**Background**

Farms and spraying contractors need to treat crops where a tractor can't go: flooded paddies, steep terraces, tall maize and small plots. We build sprayers and their components for farms, and want to add an electric multirotor spraying drone that one operator can take to the field in a pickup. Our plant has moulding, casting, forging, presswork, machining, welding, tube and profile work, rubber and electronics assembly. Established suppliers provide drives, pumps, cells and standard hardware. We have no composites line.

**Goals**

- Carry 20 kg of liquid in a 20 litre tank.
- Lift at least 1.5 times the take-off weight. After losing one rotor, keep enough thrust to come down rather than fall.
- Spray at least 5 l/min, over a swath of at least 5 m from 1.5 m above the crop.
- Empty one tank on one battery, including the flight out and back.
- Exchange tank and battery by hand, without tools.
- Detect obstacles on every side, and the height over the crop, in dust and poor light.

**Constraints**

- Volume: 15,000 a year. This is a mid-priced working machine: cost matters, but downtime in the season matters as much.
- Take-off mass: 55 kg at most. Battery: 7.5 kg at most.
- Packed for transport: within 1.3 x 0.9 x 0.9 m.
- Landings on rough ground with a full tank, at up to 8 g.
- Use at 0 to 40 °C, in strong sun, dust and pesticide mist, with a daily rinse by hose.
- Spray tips must be the standard farm type with a 15 mm flange, under 11/16 inch, 16-thread caps, so that users can fit the tips they already stock.

**Design reasoning**

## What the load asks

I budget 27.5 kg for the machine with its battery, so take-off is 47.5 kg. Hover then needs 47.5 x 9.81 / 6 = 78 N from each of six rotors. A thrust ratio of 1.5 needs 117 N each. I design for 132 N.

## How many rotors

Compared at 20 kg payload, 50 kg take-off and equal total disc area:

| Rotors | Propeller | Thrust each at 1.5 x weight | After one failure |
|---|---|---|---|
| 4 | 1,026 mm | 184 N | can't balance |
| **6** | **838 mm** | **123 N** | **four carry 123 N each** |
| 8 | 726 mm | 92 N | six carry 82 N each |

Four rotors fail the safety goal. Eight are safer, but add two arms, hinges, motors and controllers. I take six, turning alternately. Neighbouring propellers clear each other by at least 25 mm in plan.

## Folding a 2.5 m machine into a pickup

Removable arms would mean parting power, signal and hose joints every day, so the arms fold. If all four side arms lay at one level, they would pack side by side, each with a pod 124 mm across. Instead, the front hinges stand 101 mm above the rear ones. The rear arms fold forward first, then the front arms fold back over them into two lined clips. The end arms fold down 75°, which keeps their motors off the ground.

A threaded sleeve locks each arm. It is M42 x 2 and moves 14 mm in seven turns, and its 8° cone wedges the knuckle against the fork's tongue, taking out play. On the end arms thrust presses the joint shut. On a side arm it bends the hinge by 132 N x 0.678 m = 89 N m. If the pin took all of that, each fork ear would see 89 / 0.0436 = 2.0 kN, or 47 MPa on 8 x 5.4 mm. A380 yields at about 160 MPa, so the ears bear that.

The arm tube is 35 x 1 mm in 7075. Where it leaves the knuckle, 132 N x 572 mm / 883 mm³ = 86 MPa, far below the yield of about 500 MPa. All six tubes weigh 0.87 kg. Carbon of the same wall would save under 0.4 kg and need an outside source.

## Drive

| Per rotor | Needed | Available |
|---|---|---|
| Hover | 3.5 N m, about 2,400 rpm | 3.5 N m rated, at 27.5 A x 0.127 N m/A |
| Peak | 6 N m, 3,100 rpm | 6 N m for seconds, at 47 A; 75 rpm/V x 52 V = 3,900 rpm unloaded |

The outrunner, built round a bought 100 x 15 stator and magnet ring, therefore drives directly, with no reducer. At 51 kg, though, a full tank asks 3.8 N m in hover, above the rating: the supplier must allow that until the tank empties, or the stator must grow. Its 12 mm shaft runs in two 6901 bearings. The speed controller sits under the motor and sheds heat through a pad into the cast mount.

## Tank, battery and frame

Two moulded box frames carry three hinges each, and two extruded rails join them. At the eight M6 rail screws, steel sleeves keep the squeeze off the plastic and aluminium plates spread the rails' bending over the frame walls.

The tank drops between the frames and rests on the rails. Its centre is 23 mm ahead of the rotor centre, so a full load shifts the trim by only 20 x 9.81 x 0.023 = 4.5 N m. Four rubber wedges centre it, and a self-closing probe finds a funnel below. The battery drops onto blade contacts behind it, under a turn latch.

## Getting liquid across the swath

One pump could feed everything, but four let each nozzle bar be metered and switched separately. At 1.5 l/min each they supply 6 l/min. Eight 110° tips of size 02 hang under the side arms, the outer ones 1.7 m apart. From 1.5 m the swath is 1.7 + 2 x 1.5 x tan 55° = 6.0 m, before downwash.

## Seeing all round

Fixed sensors would need several units and windows. One radar antenna turning at 900 rpm in a sealed drum looks outward and down. It hangs between the legs, 58 mm above the ground, and the legs cross its view.

## Landing

At 8 g the machine weighs 3.7 kN. If the front feet take two thirds, each carries 1.24 kN, 92 mm from its clamp, which bends the skid by 114 N m. On rough ground the rear feet may strike alone, on a 125 mm overhang. At 51 kg each then carries 2.0 kN, and the skid 250 N m. In 18 x 2 mm tube that would give 250 N m / 363 mm³ = 689 MPa, too much for 7075. The skids are therefore 24 x 2.5 mm, with 250 N m / 824 mm³ = 303 MPa. 7075 takes this, yielding at about 500 MPa; 6061 would yield. One rear foot alone could see up to 607 MPa, so the overhang must shrink or the wall thicken.

## Pieces and processes

| Pieces | Material | Process and what it asks |
|---|---|---|
| Frames, belly trays, pod covers, T-clamps, nozzle bars | PA6-GF30 | moulded; draft, even walls, rounded feet |
| Blades | PBT-GF30 | moulded; granules dried first, as damp ones make brittle blades |
| Lock sleeves | PA6-GF30 | moulded; cone and thread turned |
| Tank | HDPE | blown; ribbed broad faces |
| Filler neck / cap | HDPE / PP | moulded, threads turned |
| Nose shells, radar drum | ASA | moulded, the drum's thread turned; stands sun |
| Battery well, case, lid | PC-ABS V0 | moulded |
| Hinge forks, mounts, bells, radar base | A380 | die-cast; only working faces machined |
| Knuckles | 6061-T6 | forged solid, then turned and milled |
| Motor bases / shafts | 6061-T6 / stainless 303 | turned; shafts ground |
| Hinge pins | stainless 304 | cold-headed, threads rolled |
| Arm tubes, skids | 7075-T6 | sawn |
| Legs, braces, drop tubes | 6061-T6 | sawn, cross-drilled |
| Rails, leg sockets | 6063-T6 | extruded, sawn |
| Plates | 6061, 5052 | blanked |
| Seals, feet, guides | EPDM, FKM | moulded or die-cut |

Stators and magnet rings, pumps, flow meter, radar module, slip ring, cells, nozzle fittings and bearings are bought.

## Wires and hoses

Hover draws 6,200 W / 51.8 V = 120 A through two AWG4 leads to the tail board. An AWG6 pair inside a rail feeds the nose board. Each board supplies three arms through the tubes, and the wires pass beside the hinge pin. Every controller has a CAN link and its own pulse wire, and stops only if both fall silent. There is no stop button on board besides the battery's power button, which is reached past turning blades, so the remote control, not modelled yet, must have a guarded stop key that silences both. Hoses run outside, in rubber clips.

## Assembly and service

Frames and rails come first, then forks, boards and legs, then radar, pumps and battery well. Arms arrive complete with motor and controller, and are pinned on. Covers, propellers, tank and battery close the build. In service, four screws open a pod, and the radar drum unscrews.

## Check against the brief

- **Payload, 20 kg and 20 litres:** tight, to be tested. The tank has an estimated 20.5 litres inside, but its top stands about 10 mm above the filler's lower lip, so part of that stays air. With the upper half of the leaning neck that is roughly 0.5 litres: nothing is spare, and the tank must grow.
- **Take-off mass, 55 kg:** 47.5 kg by budget. The pieces as drawn may bring it to about 51 kg; to be weighed.
- **Thrust ratio, 1.5:** 6 x 132 / 466 = 1.7, or 1.6 at 51 kg. Warm, moist nylon blades would untwist and might give only 125 N, or about 1.5 at 51 kg, so the blades are PBT, which takes up hardly any water. It still softens a little in the heat and is less tough than moist nylon, and the valve below adds weight. To be tested, also by striking stalks.
- **One rotor lost:** missed for now. 4 x 132 = 528 N stands against 466 N, or 500 N at 51 kg, with little or nothing spare in the heat. The four rotors left can't control heading and tilt independently, so the machine may turn as it comes down. To be tested. The tank needs a fast dump valve and an air inlet to match, both still to be sized: with the liquid gone, each rotor carries 31 x 9.81 / 4 = 76 N. Neither the valve with its inlet nor the arms' fuses that I ask for below are drawn yet; all must be in before release.
- **Flow, 5 l/min:** met by the ratings, 6 l/min. Size 01 tips would pass only about 8 x 0.46 = 3.7 l/min at 4 bar. The size 02 tips fitted could pass 8 x 0.91 = 7.3 l/min, so the pumps set the flow.
- **Standard tips:** met, with 15 mm flanges under 11/16 inch, 16-thread caps.
- **Swath, 5 m:** 6.0 m by geometry; to be tested in downwash.
- **One tank per battery:** 80 per cent of 932 Wh lasts 7.2 min in hover, or 6.5 at 51 kg; spraying takes 3.3 min. To be tested.
- **Battery, 7.5 kg:** met, 6.4 kg.
- **Exchange without tools:** met; the tank lifts straight out, the battery after a quarter turn of its latch. A full tank has only shallow finger grooves, though, and needs handles.
- **Packed size, 1.3 x 0.9 x 0.9 m:** met, about 1.11 x 0.74 x 0.81 m with the blades laid back.
- **Sensing obstacles and height over the crop:** to be tested, with the legs in view.
- **8 g landing:** the skids hold by calculation if both rear feet share the blow, but not if one takes it all. The 6061 legs share this bending, so their strength must still be checked. Skids, legs, clamps and sockets need a drop test.
- **Heat, sun, mist and rinsing:** pods and nose have gaskets, the radar has an O-ring, and the open motors drain. The frames round the power and spray boards drain but aren't sealed, so damp there is a risk. The boards must therefore be coated, their terminals only after the leads are screwed on; the assembly steps lack this so far. The battery's blade contacts stand in an open, draining well and need a seal. To be tested.
- **15,000 a year:** the moulds, dies and press tools suit this volume; line capacity is still to be checked.
- **Cost and downtime:** not costed, and repair times aren't worked out; both must be before release.

One weak spot can't stay. The arms have no fuses of their own, so a chafed wire could burn; each needs one on its power board, sized to carry the peak current through an emergency descent, yet blow before the wire overheats.

Two others can't stay either. The full tank's faces may bulge by 2.5 mm towards the battery well, whose mouth is only 3 to 5 mm away; creep could close that gap, so the faces need stiffer ribs or the well more room. No blade on a folded arm reaches the two blade forks on the nose roof, so they don't yet help in transport and must move to where the blades lie.

design.py (build123d, millimetres) builds the pieces and their assembly, and ends with product, the parts list, where each made piece names the folder of its shop programs. Its other words: bodies: what moves as one, the first standing still; joins: how the copies of a body hold; joints: a tree, each at 0 in the pose drawn; stops: copies that meet at the end of a range; order: each copy with the way it comes from, and how far; show: about six seconds of the product at work; bends: pressed aside as the other moves; carries: the load of its use; yearly: how many are made in a year; spec: the ratings, loads, sizes and flows of such a product; drives: what moves each axis; tools: tool points with their payload; balances: it walks, flies, swims or balances; harnesses: wires and cables with their ends, holds and runs, cut to length. Part 1 of 4:

FILE: design.py
"""Six-rotor crop sprayer with a 20 litre tank. x to the right, y forward, z up."""
import functools
import math
from collections import namedtuple

from build123d import *


# A drilled hole: mouth, way in, diameter, depth; tapped and reamed ones at their finished size; a pilot ends in the drill's point.
Bore = namedtuple("Bore", "at along d depth kind", defaults=["plain"])
X, Y, Z = Vector(1, 0, 0), Vector(0, 1, 0), Vector(0, 0, 1)
SIDES = (1, -1)
NOSE, TAIL = 1, -1
PITCH = {3: 0.5, 4: 0.7, 5: 0.8, 6: 1.0, 8: 1.25}
DRAFT = 1.0
LEAST_DRAFT = 0.6
CAST_DRAFT = 2.0
FORGE_DRAFT = 3.0
BOSS_FOOT, RIB_FOOT = 0.5, 0.6  # radii at the foot of a cover's bosses and of a frame's ribs
SHUT_OFF = 3.0  # the lean of edges at which a mould's steel shuts on steel

# ---- Arms: x runs outward from the lock sleeve's inner end. Headings count from +x, anticlockwise.
# roll turns the hinge about the arm; hand 1 turns anticlockwise from above; spin is the heading of the blades.
Arm = namedtuple("Arm", "name root heading dihedral length roll fold hand spin")
SIDE_LENGTH, END_LENGTH, SWEEP = 650, 400, 19
FRONT_FOLD, REAR_FOLD, END_FOLD = 115, 110, 75  # the end arms hang clear of the ground
ROOT_X, ROOT_Y, END_ROOT_Y = 223, 222, 292
FRONT_Z, REAR_Z, END_Z = 586, 485, 526
ARMS = [
    Arm("front right", (ROOT_X, ROOT_Y, FRONT_Z), SWEEP, 2, SIDE_LENGTH, 180, FRONT_FOLD, 1, 10),
    Arm("front left", (-ROOT_X, ROOT_Y, FRONT_Z), 180 - SWEEP, 2, SIDE_LENGTH, 0, FRONT_FOLD, 1, 295),
    Arm("rear left", (-ROOT_X, -ROOT_Y, REAR_Z), 180 + SWEEP, 3, SIDE_LENGTH, 184, REAR_FOLD, -1, 262),
    Arm("rear right", (ROOT_X, -ROOT_Y, REAR_Z), -SWEEP, 3, SIDE_LENGTH, -4, REAR_FOLD, -1, 340),
    Arm("front", (0, END_ROOT_Y, END_Z), 90, 5.5, END_LENGTH, -90, END_FOLD, -1, 225),
    Arm("rear", (0, -END_ROOT_Y, END_Z), -90, 5.5, END_LENGTH, -90, END_FOLD, 1, 255),
]
TUBE_D, TUBE_WALL, BOND = 35, 1, 0.1
PLUG_PLAY = 0.2  # nylon plugs, bonded into the thin tubes, take the squeeze of their cross bolts
TUBE_START, TUBE_SHORT = 22, 64  # from the root; short of the motor's axis

# ---- Folding hinge: the arm swings toward +y about a pin along z
PIVOT = (-28, 26)
PIN_D, PIN_PLAY, PIN_HEAD = 8, 0.06, (14, 4)
PIN_PLAIN, PIN_LENGTH = 48.5, 62
FORK_BACK, FORK_BASE = -62, 7
FORK_Y, FORK_HALF = (-22, 38), 25.5
EAR_GAP, EAR_FACE, EAR_ROOT = 19.1, 24.5, -41  # the ears' milled faces, inside and outside, and where these end
FORK_SCREWS = [(y, z) for y in (-9, 28) for z in (-13, 13)]
FORK_BOSS = 10  # a boss round each screw passes through the frame's wall: it clocks the fork and takes the screw's squeeze
WIRE_WAY, WIRE_WAY_D = 9, 24
TONGUE_END, TONGUE_FACE, TONGUE_W = 12, 15.2, 30
CONE_R, CONE, TAKE_UP = 23.1, 8, 2.5  # the tongue's back and the sleeve's mouth are one cone, which bites so far before the sleeve would bottom
LOCK_D, LOCK_PITCH, LOCK_TURNS, LOCK_PLAY = 42, 2, 7, 0.2  # M42 x 2
LOCK_SHOULDER, LOCK_THREAD = 16, 23
LOCK_RING = (38, 2, 17.5, 2.5, 38.6)  # the greased O-ring that brakes the sleeve's last turns: bore and cord; start, width and diameter of its groove
SLEEVE_D, SLEEVE_END_D, SLEEVE_LENGTH, SLEEVE_RIBS = 52, 46, 48, 18
KNUCKLE_END, KNUCKLE_SCREW, EYE_D, EYE_HALF, BUSH_D = 78, 65, 24, 17.9, 10
NECK_D = 36
DRAG_WASHER = (15.2, 22, EAR_GAP - EYE_HALF)  # 1.1 kN on the two gives 7 N m: no arm falls, and a folded side arm stays to 0.7 g
DISC_SPRING = (8.2, 20, 1, 0.15)  # bore, diameter, thickness, and what is left of its dish of 0.55
NUT_PLATE_T = 6
STOP_R, STOP_D, STOP_LENGTH, HEEL_ANGLE, HEEL_HALF = 17.5, 6, 50, 85, 12  # the knuckle's heel ends the fold on a hardened pin
BUNG_X, BUNG_H = 10, 10

# ---- Motor pod: origin where the motor's axis crosses the arm's
DECK_Z, DECK_T, RIM_Z, RIM_R = 40, 3, 16, 62
SOCKET_END, SOCKET_D = -112, 43
POD_SCREWS = [(x, y) for x in (-22, 22) for y in (-46, 46)]
NECK_X, NECK_TOP = -66, 30  # the square block between socket and bowl
POD_SEAL = (1.5, 1.2)  # the gasket, and the gap that the cover's bosses leave it
ESC_SIZE, ESC_CORNER, ESC_Z = (96, 72), 22, 33
ESC_SCREWS = [(x, y) for x in (-32, 32) for y in (-29, 29)]
PEDESTAL, PEDESTAL_Z, THERMAL_PAD_T = (16.8, 36, 21), 33.8, 1  # from x, to x, half width: the deck comes down to the bridge
MOTOR_SCREWS = [(x, y) for x in (-9, 9) for y in (-20, 20)]
PHASE_WAY, PHASE_WAY_D = (0, -44), 11
COVER_WALL, COVER_CORNER, KEEL_HOLE = 1.8, 1, 6.2
COVER_ROWS = [(-44, -44, 37, 24, 12), (-40, -50, 42, 28, 14), (-24, -57, 49, 31, 17), (-6, -58, 57, 35, 22),
              (3, -59, 59, 42, 33), (10, -60.5, 60.5, 55, 52), (RIM_Z, -61.5, 61.5, 61, 60)]  # z, x0, x1, half width, corner
LENS_SIZE, LENS_AT, LENS_LEAN = (16, 32), (49.5, 0, -23), 24
PLATE_SCREWS, PLATE_Z, PLATE_T = (-102, -78), 25, 3
ANTENNA_X, ANTENNA_SIZE, ANTENNA_WAY = -154, (80, 64), -132

# ---- Motor 100 x 15, 75 rpm/V
SHAFT_D, BEARING_D, BEARING_W = 12, 24, 6  # bearing 6901
BEARING_Z = (40, 57)
STATOR_Z, STATOR_H, STATOR_D, STATOR_SEAT = 46, 15, 100, 32
BELL_D, BELL_TOP, YOKE_BORE, YOKE_TOP = 108, 71, 104, 64.5
SHAFT_END, SHAFT_HEAD, SHAFT_TOP = 40.3, 77, 79
BELL_HUB, BELL_PAD = 20, 43.5  # the boss that grips the shaft and centres the propeller, and the face on which this lies
BEARING_SEAT, BELL_SEAT = SHAFT_D + 0.006, SHAFT_D + 0.03  # k5 and r6
STATOR_PIN, STATOR_PIN_D = (22, 0), 3

# ---- Propeller 33 inch: it carries the full tank at about 2,400 rpm, and gives 13.5 kgf at 3,100 rpm
BLADE_PIVOT, HUB_SCREW, CLAMP_T, ROOT_T, ROOT_R, WASHER_T = 30, 17.5, 3, 5, 13, 1
BLADE_Z = BELL_TOP + CLAMP_T + WASHER_T + ROOT_T / 2
CLAMP_GAP = ROOT_T + 2 * WASHER_T
# A blade untwists at speed: its shank is thick against that, and it is moulded a little steeper than it runs.
# x, leading and trailing edge, thickness, edge thickness, pitch angle, camber in per cent
BLADE_ROWS = [(4, 11.5, -11.5, 4.6, 3.6, 0, 0), (14, 12, -12.5, 4.8, 3, 0, 0), (28, 14, -17, 5, 2.3, 7, 2), (50, 21, -29, 5, 1.6, 14, 4),
              (85, 29, -46, 4.9, 1, 18, 5), (135, 29, -51, 4.8, 1, 16.5, 5), (200, 26, -47, 4.2, 1, 13.5, 5), (280, 21, -39, 3.3, 1, 10.6, 5),
              (340, 16, -32, 2.6, 1, 9, 5), (372, 10, -27, 2, 1, 8.3, 5), (389, 0, -23, 1.5, 1, 8, 5)]

# ---- Nozzle bars: origin on the drop tube's axis, at the bar's lower edge
DROP_X, DROP_D, DROP_WALL, DROP_TOP, DROP_MOUTH, DROP_BOLT = -90, 22, 1, -22, -44, 12
BAR_Z, BAR_H, BAR_W, BAR_WALL, BAR_CORNER, BAR_FLOOR = -277, 25, 17, 2, 1.2, 3
HUB_D, HUB_H, HUB_BOLT = 29, 42, 32
NOZZLES, INLET_TURNS = (-178, 100), (30, 150)
EYE_Z, EYE_T = 12, 4
CRANK = 42  # the front left bar's hub stands this much higher than its nozzles
CRANKED = 1
NOZZLE_THREAD = 17.5  # 11/16 inch - 16 nozzle cap thread
NOZZLE_FLATS, NOZZLE_NUT = 18, (22, 3.5)  # a hexagon keys the nozzle in its eye, and its own nut holds it
CAP_Z = -EYE_T - 4
DROP_COLLAR = (33, 3, 4)  # diameter, height at its rim and at its root: the shoulder slopes for the die
HOSE_D, HOSE_DROP, HOSE_CLIPS = 8, 31, (170, 400)

# ---- Centre frame
WALL, FRAME_CORNER, TRAY_T, ROOF_BOSS, LUG_H, CUP_H = 4.3, 1.5, 2.5, 10, 11, 5
INNER_FACE = {NOSE: 118, TAIL: -160}
ROOF = {NOSE: [(0, 562), (100, 562, FRAME_CORNER), (138, 617), (220, 617)], TAIL: [(0, 562), (68, 562), (82, 546, FRAME_CORNER), (160, 546), (220, 490)]}
FLOOR = {NOSE: [(0, 479), (220, 479)], TAIL: [(0, 479), (85, 479), (134, 452), (220, 452)]}
NOSE_FRAME_HALF = 178
NOSE_FRAME_GATE, GATE_RELIEF = Vector(0, INNER_FACE[NOSE] + 1.85, FLOOR[NOSE][0][1]), (12, 0.8)
BUTTRESS_X, BUTTRESS, BUTTRESS_T, RIB_T = 121, {NOSE: 34, TAIL: 22}, 1.4, 1.6  # a rib beside each rail's plate, from rim to roof
ROOF_RIBS = {NOSE: [(64, 548), (BUTTRESS_X, 574)], TAIL: [(64, 548), (114, 528)]}  # x and lower edge
TRAY_SCREWS = {NOSE: [(33, 236, 479), (116, 116, 479), (140, 236, 479), (180.5, 140, 479)],
               TAIL: [(33, -236, 479), (77, -236, 479), (142, -238.6, 452), (150, -157.6, 452)]}
RAIL_X, RAIL_Z = 130, (484, 540)
RAIL_MID = sum(RAIL_Z) / 2
RAIL_PORTS = [(144, 532), (146, 490)]
RAIL_WAY = (143, RAIL_MID)
RAIL_PLATE = {NOSE: (170, 481, 590), TAIL: (162, 458, 539.5)}  # outer edge, bottom and top of the plate that spreads a rail's moment over the wall
RAIL_PLATE_X, RAIL_PLATE_T, RAIL_SLEEVE = 124, 5, 10
RAIL_CLIP, P_CLIP_SCREW = (141, 10), 13.5
BOARD_T, BOARD_Z = 1.6, 553
POWER_SIZE, POWER_Y = (120, 48), 193
POWER_SCREWS = [(x, y) for x in (-55, 55) for y in (-19, 19)]
POWER_TERMINALS = [(x, y) for x in (-41, 41) for y in (-9, 8)]  # M5, for the battery's and the trunk's ring lugs
TERMINAL_H, LUG_T = 10, 2
TERMINAL_PINS = [(4.435 * a, 4.435 * b) for a in (-1, 0, 1) for b in (-1, 0, 1)]  # the terminal maker's pattern
SPRAY_SIZE, SPRAY_Y = (120, 38), 146
SPRAY_SCREWS = [(x, y) for x in (-55, 55) for y in (-14, 14)]
NOSE_WAY, NOSE_TRAY_SCREW = (80, 166), 26
BELLY_WAY, BELLY_SLOT = (96, 135.5), 12  # the slot takes in the leads as the tray slides on
LEAD_WAYS, LEAD_WAY_D = [(-107, 518), (-107, 498), (107, 518)], 12  # plus and minus run side by side, so that their fields cancel; data
CAMERA_AT = (-80, 499)  # below and beside the front arm, clear of its pod and blades
CLIP_AT, CLIP_SCREWS, CLIP_EYE, CLIP_BORE = (140, -196, 546), (-34, -18), (51, 34), 41
BLADE_FORK_AT, BLADE_FORK_SCREW = (156, 168, 617), 16

# ---- Nose: z, half width, back, shoulder, half width in front, front
NOSE_WALL, NOSE_CORNER, SKIRT_CORNER = 2.2, 1.5, 0.8
NOSE_TRAY_ROWS = [(562, 96, 122, 204, 66, 229), (620, 134, 116, 198, 80, 240)]
NOSE_COVER_ROWS = [(620, 134, 116, 198, 80, 240), (660, 130, 117, 193, 76, 233), (688, 112, 120, 178, 66, 212), (700, 88, 128, 164, 52, 188)]
NOSE_SCREWS = [(s * x, y) for x, y in ((118, 140), (98, 208)) for s in SIDES]
FLIGHT_SIZE, FLIGHT_AT = (110, 66), (0, 162, 574)
FLIGHT_SCREWS = [(x, y) for x in (-49, 49) for y in (-28, 28)]
DAMPER_H, DAMPER_GAP = 3, 2.6
EYES, EYES_Z = (-38, 38), 598  # the spotlights
NOSE_SEAL, NOSE_SKIRT = (1.5, 1.2), 3.5  # the gasket, the gap that the bosses leave it, and how far the cover laps down over the seam
NOSE_GASKET = (0.2, 3.2)  # its two edges, inward from the seam
NOSE_RECESSES = [(160, 636, 34, 5), (160, 650, 14, 9)]  # y, z, length and height of the slot and the finger hold in each cheek
RADIO_SIZE, RADIO_Y, RADIO_SCREW = (52, 24, 14), 211, 31

# ---- Battery and its well
WELL_Y, WELL_SIZE, WELL_FLOOR, WELL_WALL, WELL_FLANGE = -111, (232, 92), 362, 2, 3
WELL_CORNER, PACK_CORNER = 1.1, 1  # inside radii at the floor, along the flutes and under the flanges
WELL_SCREWS = [(s * 135, WELL_Y + y) for s in SIDES for y in (-30, 30)]
SOCKET_H, SOCKET_SCREW = 18, 45
PACK_SIZE, PACK_WALL, PACK_TOP, PACK_LID, HANDLE_TOP, HANDLE_SCREW = (200, 86), 1.8, 576, 584, 614, 66
PACK_Z = WELL_FLOOR + WELL_WALL + SOCKET_H
PACK_PLAY, WELL_RIB_X, WELL_FLUTE, WELL_RAMP = 0.3, 70, 18, 28  # ribs and flutes guide the pack from the mouth down, and hold it
CONTACTS = [(24, 18), (0, 8), (-24, 13)]  # x and width of plus, data and minus: the pack fits one way round
PANEL_SIZE, PANEL_AT = (50, 16, 1), (0, 27)  # power button and charge lamps
LATCH_AT, LATCH_LIFT, LATCH_FLOOR, LATCH_WING, LATCH_BOSS = (0, -167, 562), 1.6, 4.4, 3.5, 7.5

# ---- Tank: x, z and corner radius of its outline
TANK_Y, TANK_DEPTH, TANK_WALL, TANK_EDGE = 23, 166, 2.4, 14
TANK_FLOOR, TANK_TOP = 261, 745
TANK_SIDE = [(125, TANK_FLOOR, 20), (125, RAIL_Z[1], 4), (152, RAIL_Z[1], 18), (182, 615, 40)]
TANK_BACK = [(182, 695, 30), (104, TANK_TOP, 30), (-56, TANK_TOP, 20), (-182, 653.5, 20)]
FILLER_AT, FILLER_LEAN, FILLER_D, FILLER_PITCH = (-156, TANK_Y, 765), 36, 112, 3
NECK_H, NECK_BORE, NECK_LEDGE, CAP_SKIRT, CAP_SEAT = 26, 104, 12, 20, 1.6
VENT_D, VENT_Z = 5, (14.5, 17)
OUTLET_D, OUTLET_Z = 36, 245
PROBE_D, PROBE_RING = 44, (2, 41.2)  # the outlet's bullet nose; cord and groove of its O-ring
TANK_PANELS = [(0, 323, 52, 106, 7), (0, 662, 60, 104, 7), (0, 436, 200, 308, 3), (-62, 682, 50, 52, 3), (64, 686, 54, 54, 3), (10, 723, 124, 14, 6)]  # x, z, width, height, depth
TANK_RIBS = [(0, z, 216, 36, 13) for z in (410, 465, 520, 575)]  # they keep the full tank's faces within 2.5 mm of their place
GUIDE_H, GUIDE_PEG, GUIDE_SQUEEZE = 50, 14, 0.15  # four rubber wedges centre the tank by its corners, and hold it down when empty
GUIDE_Y = {end: TANK_Y + end * (TANK_DEPTH / 2 - TANK_EDGE) for end in (NOSE, TAIL)}

# ---- Landing gear
TRACK, SKID_Z, SKID_D, SKID_Y = 499.1, 18, 24, (-365, 185)
SKID_WALL = 2.5
LEG_D, GEAR_WALL, SPLAY = 22, 1.5, 8.7
LEG_Y, RAKE = {NOSE: 62, TAIL: -88}, {NOSE: 0, TAIL: 13.5}
LEG_STANDOFF, LEG_SOCKET, LEG_BOLTS = 15, 50, (-11, 11)
BRACE_Z, BRACE_D = 200, 18
TEE_RUN, TEE_BRANCH, TEE_WALL, TEE_GAP, TEE_WEB, TEE_SCREW = 23, 42, 3, 0.3, 4, 19
TEE_GRIP = 0.06  # a clamp's bore is so much under the tube that runs through it
FOOT_LENGTH, FOOT_BORE = 80, 50

# ---- Radar; inside. It hangs on the motors' base, bearings and shaft, upside down.
RADAR_Y, RADAR_D, RADAR_BOTTOM, RADAR_RIM, RADAR_TOP = -50, 143, 58, 178, 186
RADAR_THREAD, RADAR_PITCH, RADAR_SEAT, RADAR_POSTS = 138, 1.5, 18, (-38, 38)
RADAR_SPIGOT, RADAR_PLAIN, RADAR_PLAY = 16, 8, 0.2
RADAR_RING = (2, RADAR_RIM - 5, 3, 135)  # the O-ring's cord; start, width and diameter of its groove
SLIP_RING, SLIP_Z = (80, 99), (49, 63)  # outside of its turning and its fixed part
KEEL_SIZE = (32, 5)
KEEL_Z = BRACE_Z + BRACE_D / 2

# ---- Pumps and meter, on a plate that hangs from the nose frame; x, z on that plate
PUMP_PLATE_T, PUMP_PAD_T, PUMP_GAP = 4, 2.5, 2
PUMP_X, PUMP_Z, PUMP_SCREWS, PUMP_AXIS = (-108, -54, 54, 108), 236, (50, 84), 26
METER_Z, METER_SCREW = 432, 40
PUMP_BOLTS = [(s * 70, z) for s in SIDES for z in (492, 530)]
LEVEL_AT, LEVEL_SCREWS = (156, -44, RAIL_Z[0]), [(-1.5, 20), (-1.5, 34)]
LEVEL_STRIP = (128.5, -22, 283, 473)  # back, middle, bottom and top of the electrode that lies on the tank's wall


def sin(a):
    return math.sin(math.radians(a))


def cos(a):
    return math.cos(math.radians(a))


def tan(a):
    return math.tan(math.radians(a))


def minor_d(d, pitch):
    return round(d - 1.08 * pitch, 1)


# ================================================================ places
def point(place, *p):
    return (place * Pos(*p)).position


def way(place, v):
    return point(place, *v) - place.position


def root_of(arm):
    return Pos(arm.root) * Rot(0, 0, arm.heading) * Rot(0, -arm.dihedral, 0)


def hinge_of(arm):
    return root_of(arm) * Rot(arm.roll, 0, 0)


def pod_of(arm):
    return root_of(arm) * Pos(arm.length, 0, 0)


def wall_clip(arm):
    """The P-clip that holds a front arm's hose under its hinge."""
    side = math.copysign(1, arm.root[0])
    return root_of(arm) * Plane((FORK_BACK, -side * PIVOT[1], -78), x_dir=side * Y, z_dir=-X).location


def facing(at, out):
    """The place of a screw, nut or fitting whose +z points along out."""
    return Plane(Vector(at), z_dir=Vector(out)).location


def inner_wall(end):
    """The frame's face toward the wells; its normal points out of the frame."""
    return Plane((0, INNER_FACE[end], RAIL_MID), x_dir=(end, 0, 0), z_dir=(0, -end * cos(LEAST_DRAFT), sin(LEAST_DRAFT)))


def leg_of(side, end):
    """Origin at the rail's middle height, z up the leg, x away from the rail."""
    up = Vector(-side * sin(SPLAY) * cos(RAKE[end]), sin(RAKE[end]), cos(SPLAY) * cos(RAKE[end]))
    at = (side * (TRACK / 2 - (RAIL_MID - SKID_Z) * tan(SPLAY)), LEG_Y[end], RAIL_MID)
    return Plane(at, x_dir=(side * cos(SPLAY), 0, sin(SPLAY)), z_dir=up).location


def down_leg(end, z):
    return (RAIL_MID - z) / cos(SPLAY) / cos(RAKE[end])


def on_leg(side, end, z):
    return point(leg_of(side, end), 0, 0, -down_leg(end, z))


FILLER = Plane(FILLER_AT, x_dir=(cos(FILLER_LEAN), 0, sin(FILLER_LEAN)), z_dir=(-sin(FILLER_LEAN), 0, cos(FILLER_LEAN)))
LENS = Plane(LENS_AT, x_dir=(0, 1, 0), z_dir=(cos(LENS_LEAN), 0, -sin(LENS_LEAN)))
(_z0, *_, _y0), (_z1, *_, _y1) = NOSE_TRAY_ROWS
BOW = Plane((0, _y0 + (_y1 - _y0) * (EYES_Z - _z0) / (_z1 - _z0), EYES_Z), x_dir=(1, 0, 0), z_dir=(0, _z1 - _z0, _y0 - _y1))
_front = root_of(ARMS[4])
CAMERA = facing(point(_front, FORK_BACK, -CAMERA_AT[0], CAMERA_AT[1] - point(_front, FORK_BACK, 0, 0).Z), way(_front, X))
PUMP_WALL = inner_wall(NOSE).location * Pos(0, -RAIL_MID, 0)  # x across, y up, z toward the tank


# ================================================================ features
def outline(points, plane=Plane.XY):
    """A sketch through (u, v) or (u, v, corner radius)."""
    area = sum(a[0] * b[1] - a[1] * b[0] for a, b in zip(points, [*points[1:], points[0]]))
    face = Face(Wire.make_polygon([p[:2] for p in points][:: 1 if area > 0 else -1]))
    for u, v, r in (p for p in points if len(p) > 2 and p[2]):
        face = face.fillet_2d(r, [min(face.vertices(), key=lambda c: math.hypot(c.X - u, c.Y - v))])
    return plane * face


def mirrored(half):
    """A line of points on both sides of u = 0, from left to right."""
    return [(-p[0], *p[1:]) for p in half[::-1] if p[0]] + [p for p in half if p[0]]


def rounded(width, depth, r, at=(0, 0, 0), plane=Plane.XY):
    corners = [(at[0] + a * width / 2, at[1] + b * depth / 2, r) for a, b in ((1, 1), (-1, 1), (-1, -1), (1, -1))]
    return outline(corners, plane.offset(at[2]))


def turned(profile, plane=Plane.XY, mode=Mode.ADD):
    """Revolves (radius, height) about the plane's normal."""
    section = outline(profile, Plane(plane.origin, x_dir=plane.x_dir, z_dir=-plane.y_dir))
    return revolve(section, Axis(plane.origin, plane.z_dir), mode=mode)


def post(at, d, h, along=Z, draft=0.0, mode=Mode.ADD):
    """A round boss or pin that is d across at its start and narrows by its draft."""
    return turned([(0, 0), (d / 2, 0), (d / 2 - h * tan(draft), h), (0, h)], Plane(Vector(at), z_dir=Vector(along)), mode)


def pad(width, depth, r, at, h, draft=0.0, plane=Plane.XY, mode=Mode.ADD):
    """A rounded block that has its size at `at` and narrows by its draft over h."""
    less = 2 * abs(h) * tan(draft)
    start = rounded(width, depth, r, at, plane)
    if not draft:
        return extrude(start, h, dir=plane.z_dir, mode=mode)
    return loft([start, rounded(width - less, depth - less, r and max(r - less / 2, 0.5), (at[0], at[1], at[2] + h), plane)], ruled=True, mode=mode)


def hexagon(flats, at, h, draft=0.0, mode=Mode.ADD):
    """A six-sided prism along z with two corners on x; it narrows by its draft over h."""
    ends = [(flats, 0), (flats - 2 * abs(h) * tan(draft), h)]
    corners = lambda across: [(at[0] + across / 2 / cos(30) * cos(a), at[1] + across / 2 / cos(30) * sin(a)) for a in range(0, 360, 60)]
    return loft([outline(corners(across), Plane.XY.offset(at[2] + z)) for across, z in ends], ruled=True, mode=mode)


def below(line, lift=0.0, mode=Mode.PRIVATE):
    """All that lies under a line of (x, z), right through in y."""
    line = [(x, z + lift) for x, z in line]
    return extrude(outline([*line, (line[-1][0], -200), (line[0][0], -200)], Plane.XZ), 500, both=True, mode=mode)


def junction(body):
    """The edges in which the last feature meets the body, from left to right."""
    return sorted(body.edges(Select.NEW), key=lambda e: [round(c, 2) for c in e.center()])


def edges_at(body, *heights):
    """The edges that lie level at these heights."""
    return [e for e in body.edges() if any(all(abs(e.position_at(u).Z - z) < 0.01 for u in (0, 0.5, 1)) for z in heights)]


def drill(bores):
    cutters = []
    for b in bores:
        r, core = b.d / 2, (b.d - PITCH.get(b.d, 0)) / 2
        if b.kind == "blind":  # tapped to its depth, drilled three pitches further
            end = b.depth + 3 * PITCH[b.d]
            profile = [(0, 0), (r, 0), (r, b.depth), (core, b.depth), (core, end), (0, end + 0.6 * core)]
        else:
            profile = [(0, 0), (r, 0), (r, b.depth), (0, b.depth + 0.6 * r * (b.kind == "pilot"))]
        cutters.append(turned(profile, Plane(Vector(b.at), z_dir=Vector(b.along)), Mode.PRIVATE))
    if cutters:
        add(cutters, mode=Mode.SUBTRACT)


def flat_piece(edge, holes, t):
    """Sheet of thickness t with round holes (x, y, d)."""
    with BuildPart() as piece:
        extrude(outline(edge), t)
        drill([Bore((x, y, 0), Z, d, t) for x, y, d in holes])
    return piece.part


def tube(d, wall, z0, z1, bores=()):
    with BuildPart() as piece:
        with BuildSketch(Plane.XY.offset(z0)):
            Circle(d / 2)
            Circle(d / 2 - wall, mode=Mode.SUBTRACT)
        extrude(amount=z1 - z0)
        drill(bores)
    return piece.part


def tube_plug(d, z0, z1, bores):
    with BuildPart() as piece:
        post(Z * z0, d, z1 - z0)
        drill(bores)
    return piece.part


def round_piece(profile):
    with BuildPart() as piece:
        turned(profile)
    return piece.part


# ================================================================ centre frame
def arms_of(end):
    return [a for a in ARMS if a.root[1] * end > 0]


def frame_walls(end):
    walls = [inner_wall(end)] + [Plane(point(root_of(a), FORK_BACK, 0, 0), z_dir=way(root_of(a), X)) for a in arms_of(end)]
    if end == NOSE:
        walls += [Plane((s * NOSE_FRAME_HALF, 0, RAIL_MID), z_dir=(s * cos(DRAFT), 0, sin(DRAFT))) for s in SIDES]
    return walls


@functools.cache
def frame_body(end, inset):
    """The frame's skin, or a face inset from it, carried on below its rim."""
    roof = mirrored(ROOF[end])
    with BuildPart() as body:
        section = outline([*roof, (roof[-1][0], 420), (roof[0][0], 420)], Plane.XZ)
        extrude(Face(section.outer_wire().offset_2d(-inset, Kind.INTERSECTION)) if inset else section, 300, both=True)
        for wall in frame_walls(end):
            split(bisect_by=wall.offset(-inset), keep=Keep.BOTTOM)
        outer = max(body.faces(), key=lambda f: f.normal_at().Y * end)
        brow = [e for e in outer.edges() if e.center().Z > 535 and abs(e.center().X) < 130 and abs(e.tangent_at().Z) < 0.9]
        chamfer(brow, 6 - 0.6 * inset)
        if end == TAIL and inset < WALL:  # its two acute corners are round outside too, so that the wall stays even
            upright = body.edges().filter_by(lambda e: abs(e.tangent_at().Z) > 0.9).sort_by(Axis.X)
            fillet([upright[0], upright[-1]], WALL - inset)
    return body.part


def frame_room(end):
    """The frame's inside, its corners rounded with a third of the wall: more would sink where three walls meet."""
    with BuildPart() as room:
        add(frame_body(end, WALL + FRAME_CORNER))
        offset(amount=FRAME_CORNER, kind=Kind.ARC)
    return room.part


def frame_bores(end):
    wall, bores = inner_wall(end), []
    through_wall = lambda x, z, d: Bore(wall.from_local_coords((x, z - RAIL_MID, 0)), -wall.z_dir, d, WALL + 1)
    for arm in arms_of(end):
        at = hinge_of(arm)
        bores += [Bore(point(at, FORK_BACK, y, z), way(at, -X), d, WALL + 1) for y, z, d in [(WIRE_WAY, 0, WIRE_WAY_D), *[(*p, FORK_BOSS) for p in FORK_SCREWS]]]
    for s in SIDES:
        bores += [through_wall(s * x, z, RAIL_SLEEVE) for x, z in RAIL_PORTS] + [through_wall(s * RAIL_WAY[0], RAIL_WAY[1], 22)]
    if end == TAIL:
        return bores + [through_wall(-x, z, LEAD_WAY_D) for x, z in LEAD_WAYS]
    bores += [Bore((x, y, ROOF[NOSE][0][1]), -Z, 22, WALL + 1) for x, y in mirrored([NOSE_WAY])] + [Bore(CAMERA.position, way(CAMERA, -Z), 12.2, WALL + 1)]
    bores += [Bore(point(wall_clip(a), P_CLIP_SCREW, 0, 0), way(wall_clip(a), Z), 3.4, WALL + 1) for a in ARMS[:2]]
    return bores + [through_wall(x, z, 4.5) for x, z in PUMP_BOLTS]


def roof_screws(end):
    if end == TAIL:
        return [(s * (CLIP_AT[0] + x), *CLIP_AT[1:]) for s in SIDES for x in CLIP_SCREWS] + [LATCH_AT]
    pairs = ((*BLADE_FORK_AT, BLADE_FORK_SCREW), (*NOSE_WAY, ROOF[NOSE][0][1], NOSE_TRAY_SCREW))
    return [(s * x, y + k * apart, z) for x, y, z, apart in pairs for s in SIDES for k in SIDES]


def board_posts(end):
    return [(x, end * POWER_Y + y) for x, y in POWER_SCREWS] + [(x, SPRAY_Y + y) for x, y in SPRAY_SCREWS if end == NOSE]


def toward_wall(end, x, y):
    return Vector(-math.copysign(1, x), 0) if abs(x) > NOSE_FRAME_HALF else Vector(0, math.copysign(1, end * POWER_Y - y))


def lug(end, at, h, grow=0.0, draft=DRAFT, mode=Mode.ADD):
    """The boss on a frame's rim for a tray screw, or the cup round it."""
    return pad(12 + 2 * grow, 8 + 2 * grow, 3.5 + grow, (2, 0, 0), h, draft, Plane(at, x_dir=toward_wall(end, *at[:2]), z_dir=Z), mode)


def gate_relief(at):
    """A shallow dish in a seat, for the stub of the gate of the moulding that lies on it"""
    post(at, *GATE_RELIEF, -Z, 60, Mode.SUBTRACT)


def frame(end, drilled=True):
    """An arched channel that carries three hinges."""
    ceiling = ROOF[end][0][1] - WALL
    with BuildPart() as piece:
        add(frame_body(end, 0))
        for x, y, z in mirrored(TRAY_SCREWS[end]):
            lug(end, (x, y, z), LUG_H)
            post((x, y, z), 2.9, LUG_H, draft=0.5, mode=Mode.SUBTRACT)
        add(frame_room(end), mode=Mode.SUBTRACT)
        with BuildPart(mode=Mode.PRIVATE) as ribs:
            for x, z in mirrored(ROOF_RIBS[end]):
                pad(RIB_T, 200, 0, (x, end * POWER_Y, z), 40, -LEAST_DRAFT)
            for s in SIDES:
                pad(RIB_T, 18, 0, (s * 22, end * 228, FLOOR[end][0][1] + 1), 82, -LEAST_DRAFT)
                pad(BUTTRESS_T, 2 * BUTTRESS[end], 0, (s * BUTTRESS_X, INNER_FACE[end], FLOOR[end][-1][1]), 140, -0.5)
            for at in roof_screws(end):
                post(at, 7.4, LATCH_BOSS if at == LATCH_AT else ROOF_BOSS, -Z, DRAFT)
            for x, y in board_posts(end):
                post((x, y, BOARD_Z), 6.5, ceiling - BOARD_Z + 1, draft=-DRAFT)
            add(frame_body(end, WALL / 2), mode=Mode.INTERSECT)
        add(ribs.part)
        fillet([e for e in junction(piece) if abs(abs(e.center().X) - ROOF_RIBS[end][-1][0]) > 2.5], RIB_FOOT)  # the outer roof ribs have no radius
        with BuildPart(mode=Mode.SUBTRACT):  # pilots
            for at in roof_screws(end):
                post(at, 2.75, ROOF_BOSS, -Z, -0.5)
            for x, y in board_posts(end):
                post((x, y, BOARD_Z), 2.4, 7, draft=0.5)
        if end == NOSE:
            gate_relief((0, FLIGHT_AT[1], ROOF[NOSE][0][1]))
        below(mirrored(FLOOR[end]), mode=Mode.SUBTRACT)
        if drilled:
            drill(frame_bores(end))
    return piece.part


def make_tail_frame():
    return frame(TAIL)


def make_nose_frame():
    return frame(NOSE)


def belly_tray(end):
    """The floor that closes a frame into a box. Cups round the frame's lugs bear the twist of the arms, and its seam drains"""
    floor = mirrored(FLOOR[end])
    with BuildPart() as piece:
        add(frame_body(end, 0))
        below(floor, mode=Mode.INTERSECT)
        below(floor, -TRAY_T, Mode.SUBTRACT)
        for x, y, z in mirrored(TRAY_SCREWS[end]):
            with BuildPart():
                lug(end, (x, y, z - TRAY_T), TRAY_T + CUP_H, 2.8)
                pad(20, 20, 0, (11.4, 0, 0), CUP_H, -DRAFT, Plane((x, y, z), x_dir=toward_wall(end, x, y), z_dir=Z), Mode.SUBTRACT)
                lug(end, (x, y, z), CUP_H, 0.02, -DRAFT, Mode.SUBTRACT)
            post((x, y, z - TRAY_T), 3.8, TRAY_T, mode=Mode.SUBTRACT)
        if end == NOSE:
            gate_relief(NOSE_FRAME_GATE)
        for x, y in mirrored([BELLY_WAY]) * (end == NOSE):
            drill([Bore((x, y, floor[0][1]), -Z, 22, TRAY_T)])
            pad(BELLY_SLOT, 30, 0, (x, y - 15, floor[0][1]), -TRAY_T, mode=Mode.SUBTRACT)
    return piece.part


def make_tail_tray():
    return belly_tray(TAIL)


def make_lower_tray():
    return belly_tray(NOSE)


def rail_face(z):
    return on_leg(1, NOSE, z).X - LEG_STANDOFF / cos(SPLAY)


def rail_section(side):
    """A box with a screw port at top and bottom; the thick outer wall leans with the legs."""
    z0, z1 = RAIL_Z
    with BuildSketch() as section:
        add(outline([(side * x, z, 2) for x, z in ((RAIL_X, z0), (rail_face(z0), z0), (rail_face(z1), z1), (RAIL_X, z1))]))
        add(outline([(side * x, z, 1) for x, z in ((RAIL_X + 2, z0 + 2), (rail_face(z0 + 2) - 6, z0 + 2), (rail_face(z1 - 2) - 6, z1 - 2), (RAIL_X + 2, z1 - 2))]), mode=Mode.SUBTRACT)
        for x, z in RAIL_PORTS:
            free, fast = (z - 5, z1 - 1) if z > RAIL_MID else (z + 5, z0 + 1)
            add(outline([(side * (x - 5), free, 2), (side * (rail_face(free) - 3), free), (side * (rail_face(fast) - 3), fast), (side * (x - 5), fast)]))
            with Locations((side * x, z)):
                Circle(2.5, mode=Mode.SUBTRACT)
    return section.sketch


def rail_bores(side):
    bores = [Bore((side * x, INNER_FACE[end] + end * (z - RAIL_MID) * tan(LEAST_DRAFT), z), -end * Y, 6, 20, "port") for end in SIDES for x, z in RAIL_PORTS]
    bores += [Bore(point(leg_of(side, end), -LEG_STANDOFF, 0, z), way(leg_of(side, end), -X), 5, 6, "tapped") for end in SIDES for z in LEG_BOLTS]
    bores += [Bore((side * RAIL_X, y + 10 * end, RAIL_MID + s * GUIDE_PEG), side * X, 6, 2) for end, y in GUIDE_Y.items() for s in SIDES]
    bores += [Bore((x, y, RAIL_Z[1]), -Z, 2.3, 3) for x, y in WELL_SCREWS if x * side > 0]
    return bores + [Bore((side * (RAIL_CLIP[0] + P_CLIP_SCREW), y, RAIL_Z[0]), Z, 2.4, 9, "pilot") for y in [RAIL_CLIP[1]] + [LEVEL_AT[1] + y for _, y in LEVEL_SCREWS if side > 0]]


def rail(side):
    with BuildPart() as piece:
        extrude(Plane.XZ * rail_section(side), 200, both=True)
        for end in SIDES:
            split(bisect_by=inner_wall(end), keep=Keep.TOP)
        drill(rail_bores(side))
    return piece.part


def make_right_rail():
    return rail(1)


def make_left_rail():
    return rail(-1)


def rail_plate_edge(end):
    x, z0, z1 = RAIL_PLATE[end]
    return [(RAIL_PLATE_X, z0, 4), (x, z0, 4), (x, z1, 8), (RAIL_PLATE_X, z1, 8)]


RAIL_PLATE_HOLES = [(*RAIL_WAY, 22.5), *[(*at, 6.6) for at in RAIL_PORTS]]


def rail_plate(end):
    return flat_piece(rail_plate_edge(end), RAIL_PLATE_HOLES, RAIL_PLATE_T)


def rail_plate_at(side, end):
    over = Pos(0, 0, -RAIL_PLATE_T) if side == end else Rot(0, 180, 0)
    return inner_wall(end).location * Pos(0, -RAIL_MID, -WALL) * over


def make_tail_rail_plate():
    return rail_plate(TAIL)


def make_nose_rail_plate():
    return rail_plate(NOSE)


def clip_bores():
    return [Bore((x, 0, 4), -Z, 4, 4) for x in CLIP_SCREWS]


def clip_mouth(taper):
    cx, cz = CLIP_EYE
    extrude(outline([(cx - 4, cz), (cx + 25, cz - 44), (cx + 50, cz), (cx + 25, cz + 44)], Plane.XZ), 10, both=True, taper=taper, mode=Mode.SUBTRACT)


def make_arm_clip(drilled=True):
    """A cradle for the folded front arm, on a ribbed foot."""
    r, (cx, cz) = CLIP_BORE / 2, CLIP_EYE
    with BuildPart() as piece:
        turned([(r + 0.2, -9), (r, 0), (r + 0.2, 9), (r + 3.6, 9), (r + 3.8, 0), (r + 3.6, -9)], Plane((cx, 0, cz), z_dir=Y))
        clip_mouth(-DRAFT)
        extrude(outline([(-41, 0), (20, 0), (43, 12.5), (40, 15), (19, 4), (-4, 4), (30.5, 39), (29, 43), (-10, 4), (-41, 4)], Plane.XZ), 8, both=True, taper=LEAST_DRAFT)
        if drilled:
            drill(clip_bores())
    return piece.part


def make_clip_liner():
    """The cradle's rubber lining, whose lips close 1 mm behind each side of the arm"""
    r, bore = CLIP_BORE / 2, TUBE_D / 2 + 0.3
    with BuildPart() as piece:
        turned([(bore + 1, -8), (bore, 0), (bore + 1, 8), (r, 8), (r, -8)], Plane((CLIP_EYE[0], 0, CLIP_EYE[1]), z_dir=Y))
        clip_mouth(-DRAFT)
    return piece.part


def make_blade_fork():
    """A stowage fork of two prongs."""
    with BuildPart() as piece:
        pad(28, 44, 5, (0, 0, 0), 3, DRAFT)
        for s in SIDES:
            loft([rounded(4.4, 22, 1.5, (s * 9, 0, 3)), rounded(2.4, 9, 1, (s * 9, 0, 82))], ruled=True)
            loft([rounded(9, 3, 1, (s * 9, 0, 3)), rounded(5, 1.6, 0.5, (s * 9, 0, 76))], ruled=True)
        drill([Bore((0, s * BLADE_FORK_SCREW, 0), Z, 4, 3) for s in SIDES])
    return piece.part


# ================================================================ nose
def nose_section(row, inset, lean=1.0, lift=0.0):
    (z, half, back, shoulder, tip, front), w = row, inset * lean
    side = [(half - w, back + inset, 14 - inset), (half - w, shoulder - 0.4 * w, 30 - inset), (tip - 0.4 * w, front - w, 18 - inset)]
    return outline(mirrored(side), Plane.XY.offset(z + lift))


@functools.cache
def nose_body(cover, inset):
    rows = [list(r) for r in (NOSE_COVER_ROWS if cover else NOSE_TRAY_ROWS)]
    shut, beside = (rows[-1], rows[-2]) if cover else (rows[0], rows[1])
    shut[:] = [a + (b - a) * inset / abs(beside[0] - shut[0]) for a, b in zip(shut, beside)]
    lean = (1.05, 1.25, 1.8, 2.3) if cover else (1.1, 1.1)
    with BuildPart() as body:
        loft([nose_section(row, inset, k) for row, k in zip(rows, lean)], ruled=True)
    return body.part


def bow_bores():
    return [Bore(BOW.from_local_coords((x, 0, 0)), -BOW.z_dir, 12.2, 4) for x in EYES]


def make_nose_tray(drilled=True):
    floor, rim = NOSE_TRAY_ROWS[0][0], NOSE_TRAY_ROWS[1][0]
    with BuildPart() as piece:
        add(nose_body(False, 0))
        add(nose_body(False, NOSE_WALL), mode=Mode.SUBTRACT)
        fillet(edges_at(piece, floor + NOSE_WALL), NOSE_CORNER)
        split(bisect_by=Plane.XY.offset(rim - NOSE_SEAL[1]), keep=Keep.BOTTOM)
        with BuildPart(mode=Mode.PRIVATE) as bosses:
            for x, y in NOSE_SCREWS:
                post((x, y, rim), 6, 50, -Z, -0.5)
            add(nose_body(False, NOSE_WALL / 2), mode=Mode.INTERSECT)
        add(bosses.part)
        for x, y in NOSE_SCREWS:
            post((x, y, rim), 2.9, 17, -Z, 0.5, Mode.SUBTRACT)
        for x, y in [(x, FLIGHT_AT[1] + y) for x, y in FLIGHT_SCREWS] + mirrored([(RADIO_SCREW, RADIO_Y)]):
            top = (x, y, FLIGHT_AT[2] - DAMPER_GAP)
            post(top, 6, top[2] - floor - 1, -Z, -DRAFT)
            post(top, 2.4, 7, -Z, 0.5, Mode.SUBTRACT)
        drill([Bore((s * NOSE_WAY[0], NOSE_WAY[1] + y, floor), Z, d, NOSE_WALL) for s in SIDES for y, d in ((-NOSE_TRAY_SCREW, 4), (0, 22), (NOSE_TRAY_SCREW, 4))])
        if drilled:
            drill(bow_bores())
    return piece.part


def cheek_recesses(side, mode=Mode.PRIVATE):
    (z0, x0, *_), (z1, x1, *_) = NOSE_COVER_ROWS[:2]
    return [pad(length, high, 2, (y, z, side * (x0 + (x1 - x0) * (z - z0) / (z1 - z0) - 0.8)), side * 40, -3, Plane.YZ, mode) for y, z, length, high in NOSE_RECESSES]


def make_nose_gasket():
    row = NOSE_COVER_ROWS[0]
    with BuildPart() as piece:
        extrude(nose_section(row, NOSE_GASKET[0]) - nose_section(row, NOSE_GASKET[1]), NOSE_SEAL[0], dir=-Z)
    return piece.part


def make_radio():
    (w, d, h), ears = RADIO_SIZE, mirrored([(RADIO_SCREW, 0)])
    with BuildPart() as piece:
        add(flat_piece(mirrored([(RADIO_SCREW + 4, -4, 3), (RADIO_SCREW + 4, 4, 3)]), [(*at, 3.2) for at in ears], BOARD_T))
        pad(w, d, 2, (0, 0, 0), h - 3)
        for x in range(-20, 21, 5):
            pad(1.5, d, 0, (x, 0, h - 3), 3)
    return piece.part


def make_nose_cover():
    row, rim = NOSE_COVER_ROWS[0], NOSE_COVER_ROWS[0][0]
    with BuildPart() as piece:
        loft([nose_section(row, inset, lift=z) for inset, z in ((-2.1, -NOSE_SKIRT), (-2, 0.8), (1, 4))], ruled=True)
        with BuildPart(mode=Mode.SUBTRACT) as rebate:
            loft([nose_section(row, inset, lift=z) for inset, z in ((-0.5, -NOSE_SKIRT), (-0.3, 0))], ruled=True)
            fillet(edges_at(rebate, rim), SKIRT_CORNER)
        add(nose_body(True, 0))
        for s in SIDES:
            cheek_recesses(s, Mode.SUBTRACT)
        with BuildPart(mode=Mode.SUBTRACT) as room:
            add(nose_body(True, NOSE_WALL))
            fillet(edges_at(room, NOSE_COVER_ROWS[-1][0] - NOSE_WALL), NOSE_CORNER)
            add([post((x, y, rim), 12, 70, draft=-DRAFT, mode=Mode.PRIVATE) for x, y in NOSE_SCREWS], mode=Mode.SUBTRACT)
            fillet([e for e in junction(room) if e.center().Z > rim + 1], BOSS_FOOT)
        for x, y in NOSE_SCREWS:
            post((x, y, rim + 2), 8, 70, draft=-DRAFT, mode=Mode.SUBTRACT)
            post((x, y, rim), 4, 2, mode=Mode.SUBTRACT)
    return piece.part


# ================================================================ battery
def well_bores():
    return [Bore((x, WELL_Y - WELL_SIZE[1] / 2 - 2, z), Y, LEAD_WAY_D + 3, 6) for x, z in LEAD_WAYS]


def guide_at(axis, z):
    """How far from the well's middle its guides stand at a height."""
    return PACK_SIZE[axis] / 2 + PACK_PLAY + (z - PACK_Z) * tan(LEAST_DRAFT)


def well_body(inset):
    """The well's skin or its inside. A flute in each end wall ramps out to the mouth."""
    (w, d), top, floor = WELL_SIZE, RAIL_Z[1] + WELL_FLANGE, WELL_FLOOR + inset
    with BuildPart() as body:
        pad(w - 2 * inset, d - 2 * inset, 5 - inset, (0, WELL_Y, floor), top - floor, -LEAST_DRAFT)
        knee, back = top - WELL_RAMP, WELL_WALL - inset
        rows = [(WELL_FLOOR, guide_at(0, WELL_FLOOR), 2), (knee, guide_at(0, knee), 0.3), (top, w / 2 + 1, 0)]
        for s in SIDES:
            loft([rounded(30, WELL_FLUTE + 2 * (more - back), 3 - back, (s * (x + back + 15), WELL_Y, z)) for z, x, more in rows], ruled=True, mode=Mode.SUBTRACT)
    return body.part


def make_battery_well(drilled=True):
    (w, d), top = WELL_SIZE, RAIL_Z[1] + WELL_FLANGE
    with BuildPart() as piece:
        add(well_body(0))
        pad(2 * RAIL_X + 22, d - 14, 4, (0, WELL_Y, top), -WELL_FLANGE, DRAFT)
        fillet([e for e in edges_at(piece, RAIL_Z[1]) if abs(e.center().X) < w / 2 + 3], WELL_CORNER)
        with BuildPart(mode=Mode.SUBTRACT) as room:
            add(well_body(WELL_WALL))
            flutes = [e for e in room.edges() if abs(e.center().X) > w / 2 - WELL_WALL and abs(e.center().Y - WELL_Y) < WELL_FLUTE and e.center().Z < top - WELL_RAMP]
            fillet(flutes + edges_at(room, WELL_FLOOR + WELL_WALL), WELL_CORNER)
        for x in (-WELL_RIB_X, WELL_RIB_X):
            for s in SIDES:
                rows = [(WELL_FLOOR + 1, 6, 0), (top - 10, 2.4, 0), (top, 2.1, 1)]
                loft([rounded(wide, 1.4, 0, (x, WELL_Y + s * (guide_at(1, z) + 0.7 + sunk), z)) for z, wide, sunk in rows], ruled=True)
        drill([Bore((x, y, RAIL_Z[1]), Z, 3.4, WELL_FLANGE) for x, y in WELL_SCREWS])
        drill([Bore((s * x, WELL_Y, WELL_FLOOR), Z, 4.5, WELL_WALL) for s in SIDES for x in (SOCKET_SCREW, 85)])  # screws, drains
        if drilled:
            drill(well_bores())
    return piece.part


def make_battery_case():
    (w, d), h = PACK_SIZE, PACK_TOP - PACK_Z
    with BuildPart() as piece:
        pad(w, d, 5, (0, 0, 0), h, -LEAST_DRAFT)
        pad(w - 2 * PACK_WALL, d - 2 * PACK_WALL, 5 - PACK_WALL, (0, 0, PACK_WALL), h, -LEAST_DRAFT, mode=Mode.SUBTRACT)
        fillet(edges_at(piece, PACK_WALL), PACK_CORNER)
        pad(70, 24, 3, (0, 0, 0), PACK_WALL, mode=Mode.SUBTRACT)  # the socket's blades come through
    return piece.part

def make_battery_lid():
    grown = 2 * (PACK_TOP - PACK_Z) * tan(LEAST_DRAFT)
    w, d, h = PACK_SIZE[0] + grown, PACK_SIZE[1] + grown, PACK_LID - PACK_TOP
    with BuildPart() as piece:
        pad(w, d, 7, (0, 0, 0), h, 8)
        pad(w - 2 * PACK_WALL, d - 2 * PACK_WALL, 7 - PACK_WALL, (0, 0, 0), h - 2.5, 8, mode=Mode.SUBTRACT)
        for x in (-40, 40):  # ribs that hold the cells down and find the case's mouth
            pad(1.3, d - 2 * PACK_WALL - 6, 0, (x, 0, -3), h + 1, -0.5)
        drill([Bore((s * HANDLE_SCREW, 0, h), -Z, 4.5, 2.5) for s in SIDES] + [Bore((*PANEL_AT, h), -Z, 8, 2.5)])
    return piece.part


def handle_bores():
    return [Bore((s * HANDLE_SCREW, 0, 0), Z, 4.5, 5) for s in SIDES]


def make_battery_handle(drilled=True):
    h = HANDLE_TOP - PACK_LID
    with BuildPart() as piece:
        arch = mirrored([(46, h, 8), (59, 4), (73, 4)]) + mirrored([(43.5, h - 4, 4), (56.5, 0), (73, 0)])[::-1]
        extrude(outline(arch, Plane.XZ), 12, both=True, taper=LEAST_DRAFT)
        if drilled:
            drill(handle_bores())
    return piece.part


LATCH_H = PACK_LID + 0.2 - LATCH_AT[2] - LATCH_LIFT


def make_battery_latch():
    """A turn button whose wing lies over the pack's lid; a squeezed rubber washer keeps it there."""
    with BuildPart() as piece:
        post((0, 0, 0), 13, LATCH_H, draft=-DRAFT)
        pad(17, 38, 8, (0, 7, LATCH_H), LATCH_WING, DRAFT)
        post((0, 0, LATCH_FLOOR), 8.4, LATCH_H + 1, draft=-DRAFT, mode=Mode.SUBTRACT)
        post((0, 0, 0), 5.2, LATCH_FLOOR, mode=Mode.SUBTRACT)
    return piece.part


STACK_H = PACK_TOP - PACK_Z - 3


def make_cell_stack():
    """Fourteen pouch cells, 2.56 litres for 932 Wh, between their connector and their management board. The sprung fingers in the slots give, so that the blades bear no load"""
    w, d = (size - 2 * PACK_WALL - 0.6 for size in PACK_SIZE)
    with BuildPart() as piece:
        pad(w, d, 4, (0, 0, PACK_WALL), 20 - PACK_WALL)
        chamfer(edges_at(piece, PACK_WALL), PACK_CORNER)
        for k in range(14):
            pad(193, 5.75, 1, (0, (k - 6.5) * 5.85, 20), 165)
        pad(w, d, 4, (0, 0, STACK_H), -6)
        pad(40, 64, 4, (0, 2, STACK_H), -5, mode=Mode.SUBTRACT)
        for x, wide in CONTACTS:
            pad(7, wide + 3, 0, (x, 0, 0), 19, mode=Mode.SUBTRACT)
            for s in SIDES:
                finger = [(3.5, PACK_WALL), (1.5, 8), (1.5, 13), (2, 13), (2, 8), (4, PACK_WALL)]
                extrude(outline([(x + s * u, z) for u, z in finger], Plane.XZ), wide / 2, both=True)
    return piece.part


def make_battery_panel():
    w, d, t = PANEL_SIZE
    with BuildPart() as piece:
        pad(w, d, 3, (0, 0, 0), t)
        post((15, 0, t), 11, 0.8, draft=30)
        for k in range(4):
            pad(4, 2.5, 0.8, (-6 * k, 0, t), 0.3)
    return piece.part


def make_battery_socket():
    with BuildPart() as piece:
        pad(116, 50, 4, (0, 0, 0), SOCKET_H)
        for x, wide in CONTACTS:
            pad(3, wide, 0, (x, 0, SOCKET_H), 15)
            pad(3, wide, 0, (x, 0, SOCKET_H + 15), 3, 20)
        drill([Bore((s * SOCKET_SCREW, 0, 0), Z, 4, 10) for s in SIDES])
    return piece.part


# ================================================================ tank
@functools.cache
def tank_body(inset, past=0.0):
    """The tank's skin or its inside; the two necks run on by `past`."""
    half = TANK_DEPTH / 2 - inset
    middle = Plane.XZ.offset(-TANK_Y)
    with BuildPart() as body:
        section = outline(mirrored(TANK_SIDE) + TANK_BACK, middle)
        extrude(Face(section.outer_wire().offset_2d(-inset)) if inset else section, half, both=True, taper=DRAFT)
        fillet([e for e in body.edges() if abs(abs(e.center().Y - TANK_Y) - half) < 0.01], TANK_EDGE - inset)
        for s in SIDES:  # channels, a sunk panel, two label fields, a finger groove and cross ribs in each broad face
            face = Plane((0, TANK_Y + s * (half + 1), 0), x_dir=(-s, 0, 0), z_dir=(0, s, 0))
            for x, z, w, h, deep in TANK_PANELS + TANK_RIBS:
                pad(w + 0.8 * inset, h + 0.8 * inset, min(max(10, deep + 3), h / 2 - 0.4), (x, z, 0), -deep, 45, face, Mode.SUBTRACT)
        shoulder = -FILLER.to_local_coords(Vector(TANK_BACK[2][0], TANK_Y, TANK_TOP)).Z
        for rim, d, length in ((FILLER.offset(-NECK_H), FILLER_D, shoulder - NECK_H), (Plane((0, TANK_Y, OUTLET_Z), z_dir=-Z), OUTLET_D, TANK_FLOOR - OUTLET_Z)):
            r, flare = d / 2 - inset, 4 - length - 0.4 * inset
            turned([(0, past), (r, past), (r, flare), (r + 8, flare - 8), (0, flare - 8)], rim)
    return body.part


def make_tank():
    with BuildPart() as piece:
        add(tank_body(0))
        add(tank_body(TANK_WALL, 1), mode=Mode.SUBTRACT)
    return piece.part


def make_filler_neck(moulded=False):
    """A threaded spout with a ledge for the strainer, hot-plate welded to the tank; origin on its rim."""
    r, bore, stock = FILLER_D / 2, NECK_BORE / 2, 0.2 * moulded
    return round_piece([(bore, 0), (r + stock, 0), (r + 2.2 * stock, 5 - NECK_H), (r + 2, 5 - NECK_H), (r + 2.1, -NECK_H), (r - TANK_WALL, -NECK_H), (bore + 0.4, -NECK_LEDGE - 4),
                        (bore - 1.9, -NECK_LEDGE - 2), (bore - 2, -NECK_LEDGE), (bore - 0.15, -NECK_LEDGE)])


def make_tank_cap(moulded=False):
    """Origin on the neck's rim; a fluted skirt and a raised vent."""
    r, minor = FILLER_D / 2, minor_d(FILLER_D, FILLER_PITCH) / 2
    inside = [(minor - 0.4, CAP_SEAT), (minor - 0.15, -CAP_SKIRT)] if moulded else [(r, CAP_SEAT), (r, -CAP_SKIRT)]
    with BuildPart() as piece:
        turned([(VENT_D / 2, VENT_Z[0]), (11, VENT_Z[0]), (12, CAP_SEAT + 4), (r - 6, CAP_SEAT + 4), (r - 5, CAP_SEAT), *inside, (r + 9, -CAP_SKIRT), (r + 9, -17.5), (r + 3.2, -17.5),
                (r + 2.6, 4.2, 2), (r - 3, 4.2), (r - 4, 8.2, 2), (14.4, 8.2), (13.4, VENT_Z[1], 2), (VENT_D / 2, VENT_Z[1])])
        with PolarLocations(0, 12):
            add(loft([rounded(7, 3, 1, (r + 4.6, 0, -17.5)), rounded(4, 2, 0.6, (r + 3.4, 0, 2))], ruled=True, mode=Mode.PRIVATE))
    return piece.part


CAP_GASKET = (FILLER_D + 0.6, 98, 2)


def make_cap_gasket():
    d, bore, t = CAP_GASKET
    return tube(d, (d - bore) / 2, 0, t)


def make_filler_strainer():
    r = NECK_BORE / 2
    return round_piece([(0, -70), (36, -70), (r - 3, -NECK_LEDGE), (r - 0.5, -NECK_LEDGE), (r - 0.5, -1), (r - 4, -1), (r - 4, -NECK_LEDGE), (35.3, -69), (0, -69)])


def make_vent_valve():
    """A duckbill: air goes in as the tank empties, and no liquid comes out"""
    with BuildPart() as piece:
        add(grommet(VENT_D, 3, VENT_Z[1] - VENT_Z[0]))
        turned([(1.5, -1.5), (VENT_D / 2, -1.5), (1, -8), (0.3, -8)])
    return piece.part


def make_outlet_valve():
    """Origin on the outlet's rim: a weld socket, a strainer inside the tank and a self-closing probe that seals 3 mm high or 2 mm low."""
    r, probe, groove = OUTLET_D / 2, PROBE_D / 2, PROBE_RING[1]
    return round_piece([(7, -14), (12, -14), (probe, -4), (probe, -2.6), (groove / 2, -2.6), (groove / 2, 0), (probe, 0), (probe, 11), (r, 11), (r, 0), (12, 0), (12, 40), (11, 40), (11, 0), (7, -2)])


MANIFOLD_PORTS = [(-25, -4, 180), (-17, 17, 125), (17, 17, 55), (25, -4, 0)]  # x, y and heading of each suction port
MANIFOLD_PORT_Z = 13


def make_manifold():
    """Its funnel catches the probe from 14 mm aside."""
    r = PROBE_D / 2 + 0.15
    with BuildPart() as piece:
        turned([(0, 0), (22, 0), (22, 22), (r + 2.5, 22), (r + 2.5, 36), (r + 6.5, 41), (r + 6.5, 42), (0, 42)])
        for x, y, a in MANIFOLD_PORTS:
            post((x, y, MANIFOLD_PORT_Z), 17, 12, (-cos(a), -sin(a), 0))
        turned([(0, 8), (15, 8), (15, 18), (r, 23.8), (r, 37), (r + 4.5, 42), (0, 42)], mode=Mode.SUBTRACT)
        drill([Bore((x, y, MANIFOLD_PORT_Z), (-cos(a), -sin(a), 0), 8, 15.5) for x, y, a in MANIFOLD_PORTS] + [Bore((0, s * 14, 0), Z, 4, 7) for s in SIDES])
    return piece.part


def make_tank_guide():
    """z stands off the rail, x runs away from the tank's middle; the slanted face meets the tank's round corner, with a ramp at each end."""
    centre = RAIL_X - (TANK_SIDE[0][0] - (TANK_DEPTH / 2 - TANK_EDGE) * tan(DRAFT) - TANK_EDGE)
    rise = centre - (TANK_EDGE - GUIDE_SQUEEZE) / cos(45)
    with BuildPart() as piece:
        pad(14, GUIDE_H, 1, (9.5, 0, 0), 14, DRAFT)
        rows = [(-GUIDE_H / 2, -3), (-10, 0), (10, 0), (GUIDE_H / 2, -3)]
        loft([outline([(0, -9), (20, -9), (20, 20 + rise + 3 * drop), (0, rise + 0.4 * drop)], Plane.XZ.offset(y)) for y, drop in rows], ruled=True, mode=Mode.INTERSECT)
        for s in SIDES:
            post((10, s * GUIDE_PEG, 0), 6, 2, -Z, 3)
    return piece.part
